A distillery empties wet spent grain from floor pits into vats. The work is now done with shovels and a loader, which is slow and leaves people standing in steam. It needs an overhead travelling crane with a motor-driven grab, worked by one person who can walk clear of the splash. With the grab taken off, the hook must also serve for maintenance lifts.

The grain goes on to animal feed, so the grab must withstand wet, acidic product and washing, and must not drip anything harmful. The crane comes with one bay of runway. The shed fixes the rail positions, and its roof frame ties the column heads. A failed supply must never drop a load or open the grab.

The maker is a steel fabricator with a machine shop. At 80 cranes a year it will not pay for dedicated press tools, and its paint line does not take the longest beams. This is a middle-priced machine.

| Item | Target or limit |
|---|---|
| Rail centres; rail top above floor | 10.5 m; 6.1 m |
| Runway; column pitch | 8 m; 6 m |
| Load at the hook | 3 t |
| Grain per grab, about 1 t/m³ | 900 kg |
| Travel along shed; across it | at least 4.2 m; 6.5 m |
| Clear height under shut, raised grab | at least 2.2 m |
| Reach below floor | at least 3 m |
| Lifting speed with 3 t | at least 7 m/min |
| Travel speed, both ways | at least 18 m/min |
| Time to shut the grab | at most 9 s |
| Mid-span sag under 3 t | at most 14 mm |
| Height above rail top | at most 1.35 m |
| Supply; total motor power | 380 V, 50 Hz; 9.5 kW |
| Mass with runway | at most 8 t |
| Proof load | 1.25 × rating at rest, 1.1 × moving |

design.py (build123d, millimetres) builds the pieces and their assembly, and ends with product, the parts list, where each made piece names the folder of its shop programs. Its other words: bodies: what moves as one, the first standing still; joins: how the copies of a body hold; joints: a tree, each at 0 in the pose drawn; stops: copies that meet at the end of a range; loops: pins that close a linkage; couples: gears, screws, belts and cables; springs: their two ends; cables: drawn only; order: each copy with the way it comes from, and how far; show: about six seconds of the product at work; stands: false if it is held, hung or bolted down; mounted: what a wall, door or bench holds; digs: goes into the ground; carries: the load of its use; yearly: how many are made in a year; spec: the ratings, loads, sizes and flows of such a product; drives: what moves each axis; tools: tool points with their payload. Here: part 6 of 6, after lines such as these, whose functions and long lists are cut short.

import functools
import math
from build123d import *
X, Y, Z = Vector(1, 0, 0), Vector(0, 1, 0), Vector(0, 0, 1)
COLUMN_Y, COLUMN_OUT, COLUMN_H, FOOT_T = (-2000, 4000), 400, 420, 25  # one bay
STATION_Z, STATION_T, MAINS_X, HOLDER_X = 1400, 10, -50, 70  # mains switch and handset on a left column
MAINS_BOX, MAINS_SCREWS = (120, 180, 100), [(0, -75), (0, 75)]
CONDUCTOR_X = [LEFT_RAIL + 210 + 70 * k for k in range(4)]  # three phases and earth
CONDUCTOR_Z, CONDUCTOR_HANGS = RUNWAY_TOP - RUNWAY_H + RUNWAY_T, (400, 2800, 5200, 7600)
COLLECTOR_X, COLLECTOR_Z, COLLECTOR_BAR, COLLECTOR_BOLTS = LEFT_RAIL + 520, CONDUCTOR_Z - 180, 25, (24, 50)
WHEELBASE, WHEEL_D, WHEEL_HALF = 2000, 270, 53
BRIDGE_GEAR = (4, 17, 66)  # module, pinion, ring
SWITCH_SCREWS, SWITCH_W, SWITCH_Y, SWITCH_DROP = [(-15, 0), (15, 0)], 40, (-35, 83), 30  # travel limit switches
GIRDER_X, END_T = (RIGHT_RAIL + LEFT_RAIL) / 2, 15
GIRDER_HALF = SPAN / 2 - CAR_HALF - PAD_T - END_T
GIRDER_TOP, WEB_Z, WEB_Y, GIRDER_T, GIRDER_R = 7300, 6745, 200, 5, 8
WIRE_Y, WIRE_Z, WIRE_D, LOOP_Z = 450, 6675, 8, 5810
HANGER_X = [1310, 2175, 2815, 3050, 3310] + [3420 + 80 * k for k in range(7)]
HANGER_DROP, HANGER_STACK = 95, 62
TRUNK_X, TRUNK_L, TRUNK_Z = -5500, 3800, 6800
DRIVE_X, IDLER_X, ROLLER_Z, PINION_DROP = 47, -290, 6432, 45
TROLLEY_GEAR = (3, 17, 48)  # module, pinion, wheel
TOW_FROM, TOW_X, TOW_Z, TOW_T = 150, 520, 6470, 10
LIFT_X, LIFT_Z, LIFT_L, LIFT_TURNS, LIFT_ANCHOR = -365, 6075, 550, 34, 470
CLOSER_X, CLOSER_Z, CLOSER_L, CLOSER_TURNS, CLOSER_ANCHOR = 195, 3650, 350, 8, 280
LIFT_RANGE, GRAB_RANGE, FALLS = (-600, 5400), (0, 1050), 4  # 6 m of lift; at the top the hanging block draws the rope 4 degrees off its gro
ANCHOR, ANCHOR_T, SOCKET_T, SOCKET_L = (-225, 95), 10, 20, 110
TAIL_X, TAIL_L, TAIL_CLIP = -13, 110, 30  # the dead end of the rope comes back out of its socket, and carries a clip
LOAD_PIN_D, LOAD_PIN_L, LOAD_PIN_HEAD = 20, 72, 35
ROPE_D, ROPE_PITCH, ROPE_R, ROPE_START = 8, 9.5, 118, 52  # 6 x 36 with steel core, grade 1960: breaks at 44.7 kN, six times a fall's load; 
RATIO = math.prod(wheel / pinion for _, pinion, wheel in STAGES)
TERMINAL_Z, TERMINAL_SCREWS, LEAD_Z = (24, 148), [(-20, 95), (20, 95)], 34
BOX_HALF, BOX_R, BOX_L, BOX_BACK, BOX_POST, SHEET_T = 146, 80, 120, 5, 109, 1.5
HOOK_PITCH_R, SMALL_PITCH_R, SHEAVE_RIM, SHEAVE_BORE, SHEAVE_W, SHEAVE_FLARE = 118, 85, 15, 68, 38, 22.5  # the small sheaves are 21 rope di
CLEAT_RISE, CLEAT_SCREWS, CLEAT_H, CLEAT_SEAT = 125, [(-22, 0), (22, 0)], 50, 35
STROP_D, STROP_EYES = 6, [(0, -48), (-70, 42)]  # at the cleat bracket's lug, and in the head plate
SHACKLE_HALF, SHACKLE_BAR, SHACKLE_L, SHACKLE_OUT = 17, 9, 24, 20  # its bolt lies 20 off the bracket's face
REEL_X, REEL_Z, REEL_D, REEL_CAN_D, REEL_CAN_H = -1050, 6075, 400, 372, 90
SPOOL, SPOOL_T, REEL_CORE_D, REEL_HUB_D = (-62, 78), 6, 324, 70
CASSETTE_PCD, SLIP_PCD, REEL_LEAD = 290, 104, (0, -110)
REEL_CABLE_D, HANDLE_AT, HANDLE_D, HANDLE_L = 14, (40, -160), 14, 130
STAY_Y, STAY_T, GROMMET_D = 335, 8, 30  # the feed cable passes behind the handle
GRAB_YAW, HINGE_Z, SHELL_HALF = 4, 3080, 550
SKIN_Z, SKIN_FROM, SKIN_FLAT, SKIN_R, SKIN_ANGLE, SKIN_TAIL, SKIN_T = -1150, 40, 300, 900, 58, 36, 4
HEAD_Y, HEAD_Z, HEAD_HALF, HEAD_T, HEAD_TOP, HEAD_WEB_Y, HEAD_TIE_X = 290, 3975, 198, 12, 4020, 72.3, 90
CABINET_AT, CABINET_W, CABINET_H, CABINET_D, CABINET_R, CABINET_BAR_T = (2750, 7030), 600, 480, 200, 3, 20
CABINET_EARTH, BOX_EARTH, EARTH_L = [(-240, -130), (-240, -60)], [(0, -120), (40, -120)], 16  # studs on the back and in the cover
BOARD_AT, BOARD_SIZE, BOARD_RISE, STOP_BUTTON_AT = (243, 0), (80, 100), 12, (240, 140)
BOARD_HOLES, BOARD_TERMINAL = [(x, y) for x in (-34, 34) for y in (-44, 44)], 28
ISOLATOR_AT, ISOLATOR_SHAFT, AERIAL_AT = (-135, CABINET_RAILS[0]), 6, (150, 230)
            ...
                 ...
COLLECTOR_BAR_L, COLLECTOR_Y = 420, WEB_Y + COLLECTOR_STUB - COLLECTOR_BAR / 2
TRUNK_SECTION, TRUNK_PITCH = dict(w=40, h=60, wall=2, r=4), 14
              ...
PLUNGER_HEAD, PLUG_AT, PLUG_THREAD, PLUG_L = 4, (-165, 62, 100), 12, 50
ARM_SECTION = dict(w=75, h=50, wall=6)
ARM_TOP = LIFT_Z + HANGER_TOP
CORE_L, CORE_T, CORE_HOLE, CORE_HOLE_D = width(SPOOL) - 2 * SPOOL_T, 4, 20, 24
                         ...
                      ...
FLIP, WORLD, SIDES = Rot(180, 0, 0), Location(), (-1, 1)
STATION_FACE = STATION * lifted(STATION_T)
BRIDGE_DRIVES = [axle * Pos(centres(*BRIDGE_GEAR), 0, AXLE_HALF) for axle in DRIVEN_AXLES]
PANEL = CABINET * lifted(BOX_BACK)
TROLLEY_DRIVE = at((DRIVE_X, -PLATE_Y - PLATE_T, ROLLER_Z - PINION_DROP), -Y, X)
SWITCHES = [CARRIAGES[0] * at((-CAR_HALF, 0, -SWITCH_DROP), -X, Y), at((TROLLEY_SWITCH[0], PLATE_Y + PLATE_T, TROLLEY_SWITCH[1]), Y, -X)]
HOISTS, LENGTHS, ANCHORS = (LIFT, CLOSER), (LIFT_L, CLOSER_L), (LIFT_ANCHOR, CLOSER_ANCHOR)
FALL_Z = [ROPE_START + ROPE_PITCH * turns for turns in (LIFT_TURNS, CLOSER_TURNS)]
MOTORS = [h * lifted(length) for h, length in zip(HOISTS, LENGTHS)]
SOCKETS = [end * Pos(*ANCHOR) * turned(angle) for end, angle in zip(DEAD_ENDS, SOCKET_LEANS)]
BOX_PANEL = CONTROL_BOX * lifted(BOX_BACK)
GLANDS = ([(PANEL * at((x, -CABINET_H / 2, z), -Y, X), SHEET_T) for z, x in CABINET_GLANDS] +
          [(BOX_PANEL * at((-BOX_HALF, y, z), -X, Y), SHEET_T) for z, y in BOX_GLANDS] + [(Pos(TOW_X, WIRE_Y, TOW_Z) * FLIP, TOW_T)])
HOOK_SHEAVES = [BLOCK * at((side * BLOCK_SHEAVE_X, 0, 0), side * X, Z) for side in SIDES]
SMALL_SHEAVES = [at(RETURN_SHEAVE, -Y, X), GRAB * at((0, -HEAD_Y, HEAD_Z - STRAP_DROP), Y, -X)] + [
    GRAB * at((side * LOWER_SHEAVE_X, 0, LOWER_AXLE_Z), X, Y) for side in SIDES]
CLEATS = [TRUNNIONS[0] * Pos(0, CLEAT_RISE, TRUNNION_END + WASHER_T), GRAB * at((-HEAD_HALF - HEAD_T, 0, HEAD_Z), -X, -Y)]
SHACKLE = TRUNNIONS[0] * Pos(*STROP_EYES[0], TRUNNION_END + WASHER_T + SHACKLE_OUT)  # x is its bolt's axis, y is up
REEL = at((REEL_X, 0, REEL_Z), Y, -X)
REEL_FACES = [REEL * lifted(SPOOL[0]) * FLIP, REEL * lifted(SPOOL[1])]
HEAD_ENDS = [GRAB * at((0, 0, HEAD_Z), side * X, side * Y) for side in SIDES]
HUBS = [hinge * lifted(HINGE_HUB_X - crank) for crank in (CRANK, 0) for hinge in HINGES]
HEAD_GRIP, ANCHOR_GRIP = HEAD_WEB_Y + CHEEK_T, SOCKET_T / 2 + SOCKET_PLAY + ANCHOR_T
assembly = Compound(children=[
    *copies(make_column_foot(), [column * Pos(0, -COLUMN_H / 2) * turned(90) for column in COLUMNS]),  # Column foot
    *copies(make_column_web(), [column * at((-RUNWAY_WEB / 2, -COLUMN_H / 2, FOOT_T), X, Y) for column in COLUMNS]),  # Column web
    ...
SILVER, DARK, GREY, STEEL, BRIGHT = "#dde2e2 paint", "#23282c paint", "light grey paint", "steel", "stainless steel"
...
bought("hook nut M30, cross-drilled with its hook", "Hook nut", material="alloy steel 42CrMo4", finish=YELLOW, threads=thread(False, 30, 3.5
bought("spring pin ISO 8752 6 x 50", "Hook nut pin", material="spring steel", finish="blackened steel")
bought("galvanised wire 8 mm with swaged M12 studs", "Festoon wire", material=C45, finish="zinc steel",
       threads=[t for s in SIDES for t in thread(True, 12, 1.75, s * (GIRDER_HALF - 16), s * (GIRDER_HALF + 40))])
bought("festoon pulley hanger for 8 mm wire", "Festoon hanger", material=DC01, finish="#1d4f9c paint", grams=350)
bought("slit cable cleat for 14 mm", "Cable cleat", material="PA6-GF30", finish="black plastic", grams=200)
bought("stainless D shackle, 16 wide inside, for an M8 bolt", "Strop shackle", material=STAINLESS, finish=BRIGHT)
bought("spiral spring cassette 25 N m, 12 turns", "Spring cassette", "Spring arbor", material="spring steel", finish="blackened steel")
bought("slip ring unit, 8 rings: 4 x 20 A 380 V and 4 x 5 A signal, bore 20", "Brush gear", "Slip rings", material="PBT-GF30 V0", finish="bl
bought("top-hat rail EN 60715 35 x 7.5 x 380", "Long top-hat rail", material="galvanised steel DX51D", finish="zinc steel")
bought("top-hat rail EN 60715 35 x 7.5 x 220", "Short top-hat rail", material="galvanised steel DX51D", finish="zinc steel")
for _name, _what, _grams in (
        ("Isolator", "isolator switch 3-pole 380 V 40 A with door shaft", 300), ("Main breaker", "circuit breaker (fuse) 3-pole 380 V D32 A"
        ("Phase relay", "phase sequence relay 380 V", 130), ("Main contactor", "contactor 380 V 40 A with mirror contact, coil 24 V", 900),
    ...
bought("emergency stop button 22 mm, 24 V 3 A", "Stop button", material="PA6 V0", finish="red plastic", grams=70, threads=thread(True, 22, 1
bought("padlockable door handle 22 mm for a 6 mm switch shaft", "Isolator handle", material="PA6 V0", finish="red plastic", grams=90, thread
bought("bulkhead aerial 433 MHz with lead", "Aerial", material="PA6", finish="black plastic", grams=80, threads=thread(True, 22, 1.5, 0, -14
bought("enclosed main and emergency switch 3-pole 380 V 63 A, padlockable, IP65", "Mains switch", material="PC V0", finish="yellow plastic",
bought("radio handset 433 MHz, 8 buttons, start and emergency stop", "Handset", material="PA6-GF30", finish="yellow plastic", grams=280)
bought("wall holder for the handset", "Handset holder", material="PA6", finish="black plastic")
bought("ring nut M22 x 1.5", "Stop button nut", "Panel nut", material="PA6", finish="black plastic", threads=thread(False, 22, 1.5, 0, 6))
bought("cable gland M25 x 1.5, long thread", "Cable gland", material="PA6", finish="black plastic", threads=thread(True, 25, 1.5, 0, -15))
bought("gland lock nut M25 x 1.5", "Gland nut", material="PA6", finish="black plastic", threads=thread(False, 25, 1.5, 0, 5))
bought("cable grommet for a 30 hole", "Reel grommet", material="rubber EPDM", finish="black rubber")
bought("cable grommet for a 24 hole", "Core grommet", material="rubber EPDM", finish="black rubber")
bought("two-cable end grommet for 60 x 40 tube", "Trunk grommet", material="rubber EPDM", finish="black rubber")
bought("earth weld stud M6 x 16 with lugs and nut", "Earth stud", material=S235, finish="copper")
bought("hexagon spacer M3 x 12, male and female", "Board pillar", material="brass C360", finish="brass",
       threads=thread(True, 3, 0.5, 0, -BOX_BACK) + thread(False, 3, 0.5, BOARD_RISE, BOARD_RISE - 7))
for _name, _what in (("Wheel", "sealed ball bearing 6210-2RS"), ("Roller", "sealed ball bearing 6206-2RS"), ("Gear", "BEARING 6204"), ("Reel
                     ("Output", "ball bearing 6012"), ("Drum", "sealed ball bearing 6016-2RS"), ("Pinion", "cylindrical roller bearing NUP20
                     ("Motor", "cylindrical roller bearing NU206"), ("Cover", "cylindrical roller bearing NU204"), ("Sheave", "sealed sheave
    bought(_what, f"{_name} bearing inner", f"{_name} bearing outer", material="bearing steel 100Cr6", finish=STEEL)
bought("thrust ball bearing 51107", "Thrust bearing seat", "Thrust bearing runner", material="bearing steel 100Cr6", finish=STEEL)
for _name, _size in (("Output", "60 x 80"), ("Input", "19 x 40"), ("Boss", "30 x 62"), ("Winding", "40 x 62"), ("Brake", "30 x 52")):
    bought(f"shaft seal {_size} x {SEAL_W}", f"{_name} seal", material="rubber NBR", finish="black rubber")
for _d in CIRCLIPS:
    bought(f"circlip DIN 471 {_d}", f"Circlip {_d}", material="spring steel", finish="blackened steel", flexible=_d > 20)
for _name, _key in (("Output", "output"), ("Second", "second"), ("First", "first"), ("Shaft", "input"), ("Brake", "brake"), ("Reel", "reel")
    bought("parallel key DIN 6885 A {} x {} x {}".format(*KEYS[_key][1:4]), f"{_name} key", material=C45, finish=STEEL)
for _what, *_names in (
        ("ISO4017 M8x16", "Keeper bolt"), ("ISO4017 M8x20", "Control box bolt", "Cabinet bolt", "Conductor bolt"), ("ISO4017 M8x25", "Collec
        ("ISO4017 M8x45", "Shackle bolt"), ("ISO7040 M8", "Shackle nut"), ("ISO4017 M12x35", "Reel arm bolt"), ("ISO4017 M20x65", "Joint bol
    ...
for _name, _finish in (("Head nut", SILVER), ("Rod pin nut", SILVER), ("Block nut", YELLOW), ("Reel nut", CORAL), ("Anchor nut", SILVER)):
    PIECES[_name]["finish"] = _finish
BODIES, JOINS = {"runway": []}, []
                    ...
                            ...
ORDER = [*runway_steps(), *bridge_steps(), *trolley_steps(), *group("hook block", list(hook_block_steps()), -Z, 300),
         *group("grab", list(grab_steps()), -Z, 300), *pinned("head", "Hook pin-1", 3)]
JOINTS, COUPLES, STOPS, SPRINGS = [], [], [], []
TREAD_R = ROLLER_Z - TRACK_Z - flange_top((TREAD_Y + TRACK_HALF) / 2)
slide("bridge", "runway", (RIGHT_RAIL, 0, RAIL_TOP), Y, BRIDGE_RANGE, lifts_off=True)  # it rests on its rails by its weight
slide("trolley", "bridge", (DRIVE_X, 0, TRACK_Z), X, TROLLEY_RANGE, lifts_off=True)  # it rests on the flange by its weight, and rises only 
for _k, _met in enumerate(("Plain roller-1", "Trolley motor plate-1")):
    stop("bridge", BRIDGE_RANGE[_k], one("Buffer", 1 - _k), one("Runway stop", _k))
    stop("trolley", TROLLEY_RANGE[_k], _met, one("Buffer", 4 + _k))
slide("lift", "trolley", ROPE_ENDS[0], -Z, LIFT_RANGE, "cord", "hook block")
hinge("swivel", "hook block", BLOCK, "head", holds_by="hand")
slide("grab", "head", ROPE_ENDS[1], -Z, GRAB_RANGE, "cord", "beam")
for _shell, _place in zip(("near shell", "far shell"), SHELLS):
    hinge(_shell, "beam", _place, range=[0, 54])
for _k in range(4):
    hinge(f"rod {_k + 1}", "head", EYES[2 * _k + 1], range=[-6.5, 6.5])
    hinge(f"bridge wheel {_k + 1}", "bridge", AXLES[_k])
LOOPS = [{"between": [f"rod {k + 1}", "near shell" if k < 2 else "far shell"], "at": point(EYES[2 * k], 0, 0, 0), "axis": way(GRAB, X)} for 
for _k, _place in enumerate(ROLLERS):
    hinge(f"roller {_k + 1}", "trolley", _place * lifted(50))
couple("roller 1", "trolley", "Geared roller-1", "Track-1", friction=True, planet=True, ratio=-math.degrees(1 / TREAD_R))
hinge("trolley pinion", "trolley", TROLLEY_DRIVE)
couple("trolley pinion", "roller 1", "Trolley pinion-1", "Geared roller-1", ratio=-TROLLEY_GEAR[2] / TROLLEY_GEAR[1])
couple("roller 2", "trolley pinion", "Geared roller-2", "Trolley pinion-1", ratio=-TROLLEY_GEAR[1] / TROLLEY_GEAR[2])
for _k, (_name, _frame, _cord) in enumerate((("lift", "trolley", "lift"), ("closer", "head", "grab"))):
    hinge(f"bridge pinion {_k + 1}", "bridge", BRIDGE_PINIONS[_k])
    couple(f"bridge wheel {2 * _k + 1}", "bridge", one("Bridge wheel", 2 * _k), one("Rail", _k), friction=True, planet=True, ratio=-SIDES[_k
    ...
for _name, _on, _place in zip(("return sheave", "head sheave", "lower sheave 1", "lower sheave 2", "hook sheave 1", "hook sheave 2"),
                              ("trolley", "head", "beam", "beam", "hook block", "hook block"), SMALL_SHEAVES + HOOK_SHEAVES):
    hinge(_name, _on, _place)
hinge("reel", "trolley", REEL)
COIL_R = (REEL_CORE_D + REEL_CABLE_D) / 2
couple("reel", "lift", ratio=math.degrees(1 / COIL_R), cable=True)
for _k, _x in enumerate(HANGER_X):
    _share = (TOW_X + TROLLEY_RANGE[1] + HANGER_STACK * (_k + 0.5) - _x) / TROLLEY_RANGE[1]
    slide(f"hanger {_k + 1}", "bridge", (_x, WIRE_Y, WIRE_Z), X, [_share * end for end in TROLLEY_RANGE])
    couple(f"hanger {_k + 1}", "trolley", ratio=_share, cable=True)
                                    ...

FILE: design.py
def wrap(body, place, r, start, end, z=0, pitch=0):
    """Points of a rope round the z of a place, from one angle to another."""
    count, sense = math.ceil(abs(end - start) / 45), math.copysign(1, end - start)
    angles = [start + (end - start) * k / count for k in range(count + 1)]
    return [via(body, place, (*polar(r, a), z + pitch * abs(a - start) / 360), (*polar(2 * math.pi * r, a + 90 * sense), pitch)) for a in angles]


def taut(*runs):
    """Joins runs of points by straight falls."""
    for before, after in zip(runs, runs[1:]):
        before[-1][2] = after[0][2] = tuple((Vector(after[0][1]) - Vector(before[-1][1])).normalized())
    return [p for run in runs for p in run]


def laid(body, radius, *corners, place=WORLD):
    """Points of a cable that runs straight from corner to corner, and bends at that radius."""
    corners = [Vector(p) for p in corners]
    points = [via(body, place, corners[0], corners[1] - corners[0])]
    for a, p, b in zip(corners, corners[1:], corners[2:]):
        u, v = (p - a).normalized(), (b - p).normalized()
        reach = radius * tan(u.get_angle(v) / 2)
        points += [via(body, place, p - u * reach, u), via(body, place, p + v * reach, v)]
    return points + [via(body, place, corners[-1], corners[-1] - corners[-2])]


def cable(d, through, finish="black rubber"): return {"d": d, "finish": finish, "through": through}


def ropes():
    """Each rope from its clamps on the drum through the guide and three sheaves to its wedge socket, and then its tail."""
    falls = [wrap(f"{name} drum", h, ROPE_R, 180, 135 + 360 * turns, ROPE_START, ROPE_PITCH) + [via(f"{name} guide", h, (-ROPE_R, 0, z), -Y)]
             for name, h, z, turns in zip(("lift", "closer"), HOISTS, FALL_Z, (LIFT_TURNS, CLOSER_TURNS))]
    ends = [[via(f"{name} socket", socket, (0, -SOCKET_L, 0), Y)] for name, socket in zip(("lift", "closer"), SOCKETS)]
    blocks = [wrap("hook block", s, HOOK_PITCH_R, 270, 90) for s in HOOK_SHEAVES]
    yield taut(falls[0], blocks[0], wrap("trolley", SMALL_SHEAVES[0], SMALL_PITCH_R, 180, 0), blocks[1], ends[0])
    over = wrap("head", SMALL_SHEAVES[1], SMALL_PITCH_R, 180, 0)
    below = [via("head", SMALL_SHEAVES[1], (side * SMALL_PITCH_R, -70, 0), -side * Y) for side in SIDES]
    yield taut(falls[1], wrap("beam", SMALL_SHEAVES[3], SMALL_PITCH_R, -5, -155), [below[0], *over, below[1]], wrap("beam", SMALL_SHEAVES[2], SMALL_PITCH_R, 205, 340), ends[1])
    for name, socket in zip(("lift", "closer"), SOCKETS):
        yield laid(f"{name} socket", 0, (TAIL_X, -SOCKET_L, 0), (TAIL_X, -SOCKET_L - TAIL_L, 0), place=socket)


def strop():
    """Stainless wire rope, shorter than the cable's loop, from the shackle to its swaged end behind the head plate; its eye round the shackle's bow is left out"""
    x1, y1 = STROP_EYES[1]
    plate = HEAD_ENDS[0] * lifted(HEAD_HALF)
    return ([via("hook block", SHACKLE, (0, -SHACKLE_L - SHACKLE_HALF, 0), -Y), via("head", plate, (x1 - 20, y1 + 150, -95), -Y)] +
            laid("head", 18, (x1, y1 + 45, 32), (x1, y1, 32), (x1, y1, 0), place=plate))


def festoon():
    saddle = WIRE_Z - HANGER_DROP - 4
    stations = [("bridge", GIRDER_X + GIRDER_HALF - 60)] + [(f"hanger {k + 1}", x) for k, x in reversed(list(enumerate(HANGER_X)))] + [("trolley", TOW_X - 40)]
    points = laid("bridge", 45, cabinet_foot(1, 6875), cabinet_foot(1, 6640), (stations[0][1] + 50, 330, saddle), (stations[0][1] + 50, WIRE_Y, saddle), (stations[0][1], WIRE_Y, saddle))
    for (body, x), (following, x_next) in zip(stations, stations[1:]):
        gap = x - x_next
        belly = Vector(-0.3 * gap, 0, 0) if gap > 200 else Vector(-25, 65, 0)
        low = Vector((x + x_next) / 2, WIRE_Y, LOOP_Z - 50 * (gap < 300))
        lean = X * (0.25 * (gap > 300))
        points += [via(body, WORLD, (x - 40, WIRE_Y - belly.Y / 8, saddle - 50), -Z - lean), via(body, WORLD, low - belly + Z * belly.length, -Z - lean),
                   via(body, WORLD, low, belly), via(following, WORLD, low + belly + Z * belly.length, Z - lean)]
        if following != "trolley":
            points += [via(following, WORLD, (x_next + 40, WIRE_Y + belly.Y / 8, saddle - 50), Z - lean), via(following, WORLD, (x_next, WIRE_Y, saddle), -X)]
    return points + laid("trolley", 45, (TOW_X, WIRE_Y, TOW_Z - 60), (TOW_X, WIRE_Y, TOW_Z + 70), (TOW_FROM + 60, 230, TOW_Z + 20), (-200, 270, 6250),
                         box_foot(0, 270), box_foot(0, 95))


def cabinet_foot(k, z): return (*point(GLANDS[k][0], 0, 0, 0)[:2], z)
def box_foot(k, y, dx=0): return point(Pos(dx, y - BOX_HALF, 0) * GLANDS[5 + k][0], 0, 0, 0)
def box_terminal(x, y): return point(BOX_PANEL, x, y, 67)


def power_cables():
    trunk_y, trunk_end, riser = WEB_Y + TRUNK_SECTION["w"] / 2, TRUNK_X + 2 * TRUNK_L, (COLLECTOR_X + 25, COLLECTOR_Y + 42, COLLECTOR_Z + 80)
    motors = [point(drive, 107, 0, 150) for drive in BRIDGE_DRIVES]
    half, feed = MAINS_BOX[1] / 2, (CONDUCTOR_X[0] - 80, COLUMN_Y[0] - 150, CONDUCTOR_Z - 130)
    outlet = point(STATION_FACE, MAINS_X + 35, half, 20)
    yield cable(16, laid("runway", 0, (MAINS_X + 35, FOOT_T - STATION_Z, 20), (MAINS_X + 35, -half, 20), place=STATION_FACE))
    yield cable(16, laid("runway", 50, outlet, (*outlet[:2], feed[2] - 500), (outlet[0], feed[1], feed[2] - 300), (outlet[0], *feed[1:]), feed))
    for k, x in enumerate(CONDUCTOR_X):
        behind, z = COLLECTOR_Y + 118, COLLECTOR_Z + 6 * k
        yield cable(5, laid("runway", 16, feed, (x, *feed[1:]), (x, feed[1], CONDUCTOR_Z - 50)))
        yield cable(5, laid("bridge", 16, (x, COLLECTOR_Y + 25, z - 18), (x, behind, z - 18), (riser[0], behind, z), riser))
    yield cable(16, laid("bridge", 50, riser, (*riser[:2], TRUNK_Z - TRUNK_PITCH), (riser[0] + 95, riser[1], TRUNK_Z - TRUNK_PITCH), (TRUNK_X - 60, trunk_y, TRUNK_Z - TRUNK_PITCH), (trunk_end + 60, trunk_y, TRUNK_Z - TRUNK_PITCH),
                         (trunk_end + 200, 264, TRUNK_Z - 30), cabinet_foot(4, 6670), cabinet_foot(4, 6875)))
    yield cable(12, laid("bridge", 40, cabinet_foot(3, 6875), cabinet_foot(3, 6630), (trunk_end + 380, 300, 6680), (trunk_end + 180, 300, TRUNK_Z + TRUNK_PITCH),
                         (trunk_end + 50, trunk_y, TRUNK_Z + TRUNK_PITCH), (TRUNK_X - 100, trunk_y, TRUNK_Z + TRUNK_PITCH), (TRUNK_X - 100, trunk_y, 7235), (TRUNK_X - 100, -trunk_y, 7235),
                         (TRUNK_X - 100, -trunk_y, 6900), (motors[1][0], -260, 6800), (*motors[1][:2], 6600), motors[1]))
    yield cable(12, laid("bridge", 40, cabinet_foot(0, 6875), cabinet_foot(0, 6690), (3150, 250, TRUNK_Z), (4030, trunk_y, TRUNK_Z), (4030, trunk_y, 7095),
                         (4030, -trunk_y, 7095), (4030, -trunk_y, 6850), (*motors[0][:2], 6600), motors[0]))
    yield cable(9, laid("bridge", 30, cabinet_foot(2, 6875), cabinet_foot(2, 6600), (4000, 300, 6545), (4315, 300, 6545), (4315, 0, 6400), point(SWITCHES[0], 0, SWITCH_Y[0], SWITCH_W / 2)))
    stay = ARM_TOP - ARM_SECTION["h"] / 2
    yield cable(14, festoon())
    plugs = [point(motor, *(Y * PLUG_L + PLUG_AT)) for motor in MOTORS]
    x, y, _ = plugs[0]
    yield cable(14, laid("trolley", 45, box_foot(1, 95), box_foot(1, 230), (x, 230, 6053), (x, 230, 6250), (x, y, 6250), plugs[0]))
    yield cable(9, laid("trolley", 30, box_terminal(-42, 17), box_foot(2, 95, -4), box_foot(2, 215, -4), (-627, 215, 6250), (-627, -125, 6250), (-420, -125, 6215), (-130, -125, 6215),
                        (-130, -254, 6387), point(TROLLEY_DRIVE, -107, 0, 150)))
    yield cable(6, laid("trolley", 20, box_terminal(-76, 17), box_foot(2, 95, 5), box_foot(2, 200, 5), (-618, 200, 6300), (IDLER_X + 120, 180, 6340), (DRIVE_X, 150, 6340), point(SWITCHES[1], 0, SWITCH_Y[0], SWITCH_W / 2)))
    yield cable(REEL_CABLE_D, laid("trolley", 42, box_terminal(20, -17), box_foot(3, 95), box_foot(3, 225), (-715, 225, 6053), (-715, 225, stay), (-805, 68, stay),
                         (REEL_X, 68, stay), (REEL_X, STAY_Y, stay), (REEL_X, STAY_Y, REEL_Z),
                         (REEL_X, 166, REEL_Z), point(REEL_FACES[1], 0, 21, 64)))
    hole = SPOOL[0] + SPOOL_T + CORE_HOLE
    coil = (laid("reel", 42, (0, -45, SPOOL[1] + 40), (*REEL_LEAD, SPOOL[1] + 40), (*REEL_LEAD, hole), (0, -160, hole), place=REEL) +
            wrap("trolley", REEL, COIL_R, 300, 155 + 360 * 7, hole, REEL_CABLE_D + 0.5))
    cleats = [[via(body, cleat, (0, y, CLEAT_H / 2), -Y) for y in (90, 40, -40)] for body, cleat in zip(("hook block", "head"), CLEATS)]
    loop = [via("hook block", CLEATS[0], (60, -125, 55), (0.5, -1, 0.2)), via("head", CLEATS[1], (10, 290, 20), (-1, -0.5, 0)), via("head", CLEATS[1], (-70, 180, 40), -Y)]
    yield cable(REEL_CABLE_D, taut(coil, cleats[0] + loop) + cleats[1] + [via("head", WORLD, plugs[1], -Z)])
    for body, motor, length, anchor in zip(("trolley", "head"), MOTORS, LENGTHS, ANCHORS):
        yield cable(10, laid(body, 0, (pad_x(LEAD_Z), 0, LEAD_Z), (-90, 0, LEAD_Z), place=motor))
        head, inlet = anchor + ANCHOR_GRIP + LOAD_PIN_HEAD - length, (PLUG_AT[0] - 15, PLUG_AT[1], 60)
        yield cable(5, laid(body, 16, (*ANCHOR, head), (*ANCHOR, inlet[2]), (inlet[0], ANCHOR[1], inlet[2]), inlet, place=motor))


def panel_wires():
    """Looms from terminal to terminal, each as an arch in front of the units."""
    def terminal(x, y): return (BOARD_AT[0] + x * BOARD_TERMINAL, BOARD_AT[1] + y * BOARD_TERMINAL, BOARD_RISE + 8)
    for body, panel, links in (("bridge", PANEL, (
            ((150, -105, 34), (-117, 177, 53), 185), ((-135, 103, 53), (-70, 177, 49), 110), ((-70, 103, 49), (30, 190, 84), 150), ((-55, 103, 49), (-20, 180, 63), 115),
            ((-85, 103, 49), (120, 185, 77), 168), ((30, 90, 84), (130, 35, 67), 140), ((40, 90, 84), (-110, -105, 34), 150),
            ((105, -35, 67), (15, -90, 53), 125), ((120, -35, 67), (65, -90, 53), 110), ((15, -170, 53), (-125, -155, 34), 95), ((65, -170, 53), (110, -155, 34), 95),
            ((100, 95, 77), (-60, 40, 53), 128), ((150, 95, 77), terminal(-1, 1), 125), ((-110, 40, 53), (10, 40, 42), 100),
            ((-90, -40, 53), (150, -35, 67), 138), ((-130, -40, 53), (-55, -105, 34), 95), ((60, -40, 42), terminal(1, -1), 160), (terminal(-1, -1), (50, 190, 84), 172),
            ((-20, 100, 63), terminal(0, 1), 156), ((45, -40, 42), terminal(0, -1), 147), ((45, 40, 42), (10, 90, 84), 132),
            (terminal(1, 1), (*STOP_BUTTON_AT, CABINET_D - 44), None))),
            ("trolley", BOX_PANEL, (((-70, -27, 34), (-30, 17, 67), 110), ((-20, -27, 34), (40, 17, 67), 110), ((-40, -77, 34), (40, -87, 67), 110)))):
        for a, b, height in links:
            yield cable(5, laid(body, 15, a, *([(*a[:2], height), (*b[:2], height)] if height else []), b, place=panel), "black plastic")
    z, x = AERIAL_AT
    yield cable(5, laid("bridge", 20, (75, -40, 42), (75, -40, 118), (x, -150, z), (x, 14 - CABINET_H / 2, z), place=PANEL), "black plastic")
    for body, panel, depth, strip, (back, cover) in (("bridge", PANEL, CABINET_D, (-160, -155), CABINET_EARTH), ("trolley", BOX_PANEL, BOX_L, (-70, -77), BOX_EARTH)):
        for run in (((*strip, 34), (*strip, 70), (*back, 70)), ((*cover, depth - EARTH_L), (*cover, depth - 45), (*back, 45))):
            yield cable(4, laid(body, 15, *run, (*back, EARTH_L), place=panel), "green and yellow plastic")


# Supply rails, and what hangs on them:
#   380 V 50 Hz, 32 A and earth: the shed's feed > mains switch on the column > conductor bars > collectors > 4 x 6 mm2 in the trunk > isolator > breaker >
#     main contactor. All motors together take 25 A, and each has a circuit breaker of its own, set to its current, ahead of its cable.
#   Earth: fourth bar > terminal strip 1 > studs on the cabinet and its cover; a core of every power cable > control box, its cover and each motor.
#   24 V, 4 A: control transformer > PLC, radio receiver (aerial under the cabinet), stop relay board, load pins and contactor coils.
#   Bridge motors, 2 x 2.4 A: reversing starter in the cabinet > a motor breaker and 4 x 2.5 mm2 each. Bridge limit switch: PLC input, 3 x 1.5 mm2.
#   Festoon: cabinet > terminal strip 4 in the hoist's control box; its 4 x 6 mm2 and 12 x 1 mm2 cables are drawn as one
#   Trolley motor, 1.3 A: trolley starter. Trolley limit switch: PLC input by the festoon.
#   Lift motor, 11 A: lift starter > 4 x 2.5 + 4 x 1 mm2 > plug > its limit switch box.
#   Closing motor, 7.6 A: closer starter > eight slip rings > reel cable 4 x 2.5 + 4 x 1 mm2 > plug > its limit switch box.
#   A hoist's four thin cores are 24 V, 0 V and a return to each contactor's coil, so a limit stops only the way that ran into it:
#     winding in runs through the upper limit contact and the load pin's overload contact (lift: 8.1 kN, 1.1 times the rating; closer: 5 kN, on lips or a lump);
#     paying out runs through the lower limit contact and the load pin's slack-rope contact (0.2 kN).
#   Every brake is a spring cone that its own motor's field releases, so it needs no output of its own.
#   The phase relay's contact, the stop button and the receiver's stop relay lie in series with the main contactor's coil: any one cuts all drives.
#     The relay on the board holds that circuit, and drops with it; only the handset's start button, through the contactor's mirror contact, sets it again.
# The ties that hold the cables every 300, and the saddle clamps of the festoon, are left out
CABLES = [*[cable(ROPE_D, points, finish) for points, finish in zip(ropes(), (STEEL, BRIGHT) * 2)], cable(STROP_D, strop(), BRIGHT), *power_cables(), *panel_wires()]

MOTOR_RPM, EFFICIENCY = 1380, 0.92


def drive(joint, by, watts, ratio, radius):
    """Force and speed at a wheel or drum of that radius; the starting torque is 2.2 times the rated one."""
    speed = MOTOR_RPM / 60 / ratio * 2 * math.pi * radius
    force = round(EFFICIENCY * watts * 1000 / speed, -1)
    return {"joint": joint, "by": by, "rated": force, "peak": round(2.2 * force), "speed": round(speed), "brake": True}


product = {
    "name": "Single-girder overhead crane with motor grab",
    "yearly": 80,
    "pieces": PIECES, "bodies": BODIES, "joins": JOINS, "joints": JOINTS, "loops": LOOPS, "couples": COUPLES, "stops": STOPS, "springs": SPRINGS,
    "cables": CABLES, "order": ORDER,
    "drives": [*[drive("bridge", [one("Bridge gear motor", k), one("Bridge motor output", k)], 800, 15 * BRIDGE_GEAR[2] / BRIDGE_GEAR[1], WHEEL_D / 2) for k in range(2)],
               drive("trolley", ["Trolley gear motor-1", "Trolley motor output-1"], 400, 9.2 * TROLLEY_GEAR[2] / TROLLEY_GEAR[1], TREAD_R),
               drive("lift", ["Lift stator-1", "Lift rotor-1"], 4500, RATIO, ROPE_R / FALLS),
               drive("grab", ["Closer stator-1", "Closer rotor-1"], 3000, RATIO, ROPE_R / FALLS)],
    "tools": [{"on": "Shell skin-1", "at": (0, 0, HINGE_Z + SKIN_Z + 300), "payload_kg": 900}],
    "carries": [{"on": some("Shell skin", 2), "newtons": 9000}],
    "show": [{"move": {"grab": GRAB_RANGE[1], "lift": 1100}, "seconds": 1.3}, {"move": {"grab": 0}, "seconds": 1.1}, {"move": {"lift": 0}, "seconds": 1},
             {"move": {"trolley": -2200, "bridge": 1800}, "seconds": 1.4}, {"move": {"grab": GRAB_RANGE[1]}, "seconds": 1}],
    "stands": False, "mounted": some("Column foot", 4), "digs": some("Shell lip", 2) + some("Shell skin", 2),
    "spec": {"grams": 6_900_000, "volts": 380, "watts": 9500, "loads": [{"on": "Hook-1", "newtons": 29400, "way": (0, 0, -1)}]},
}
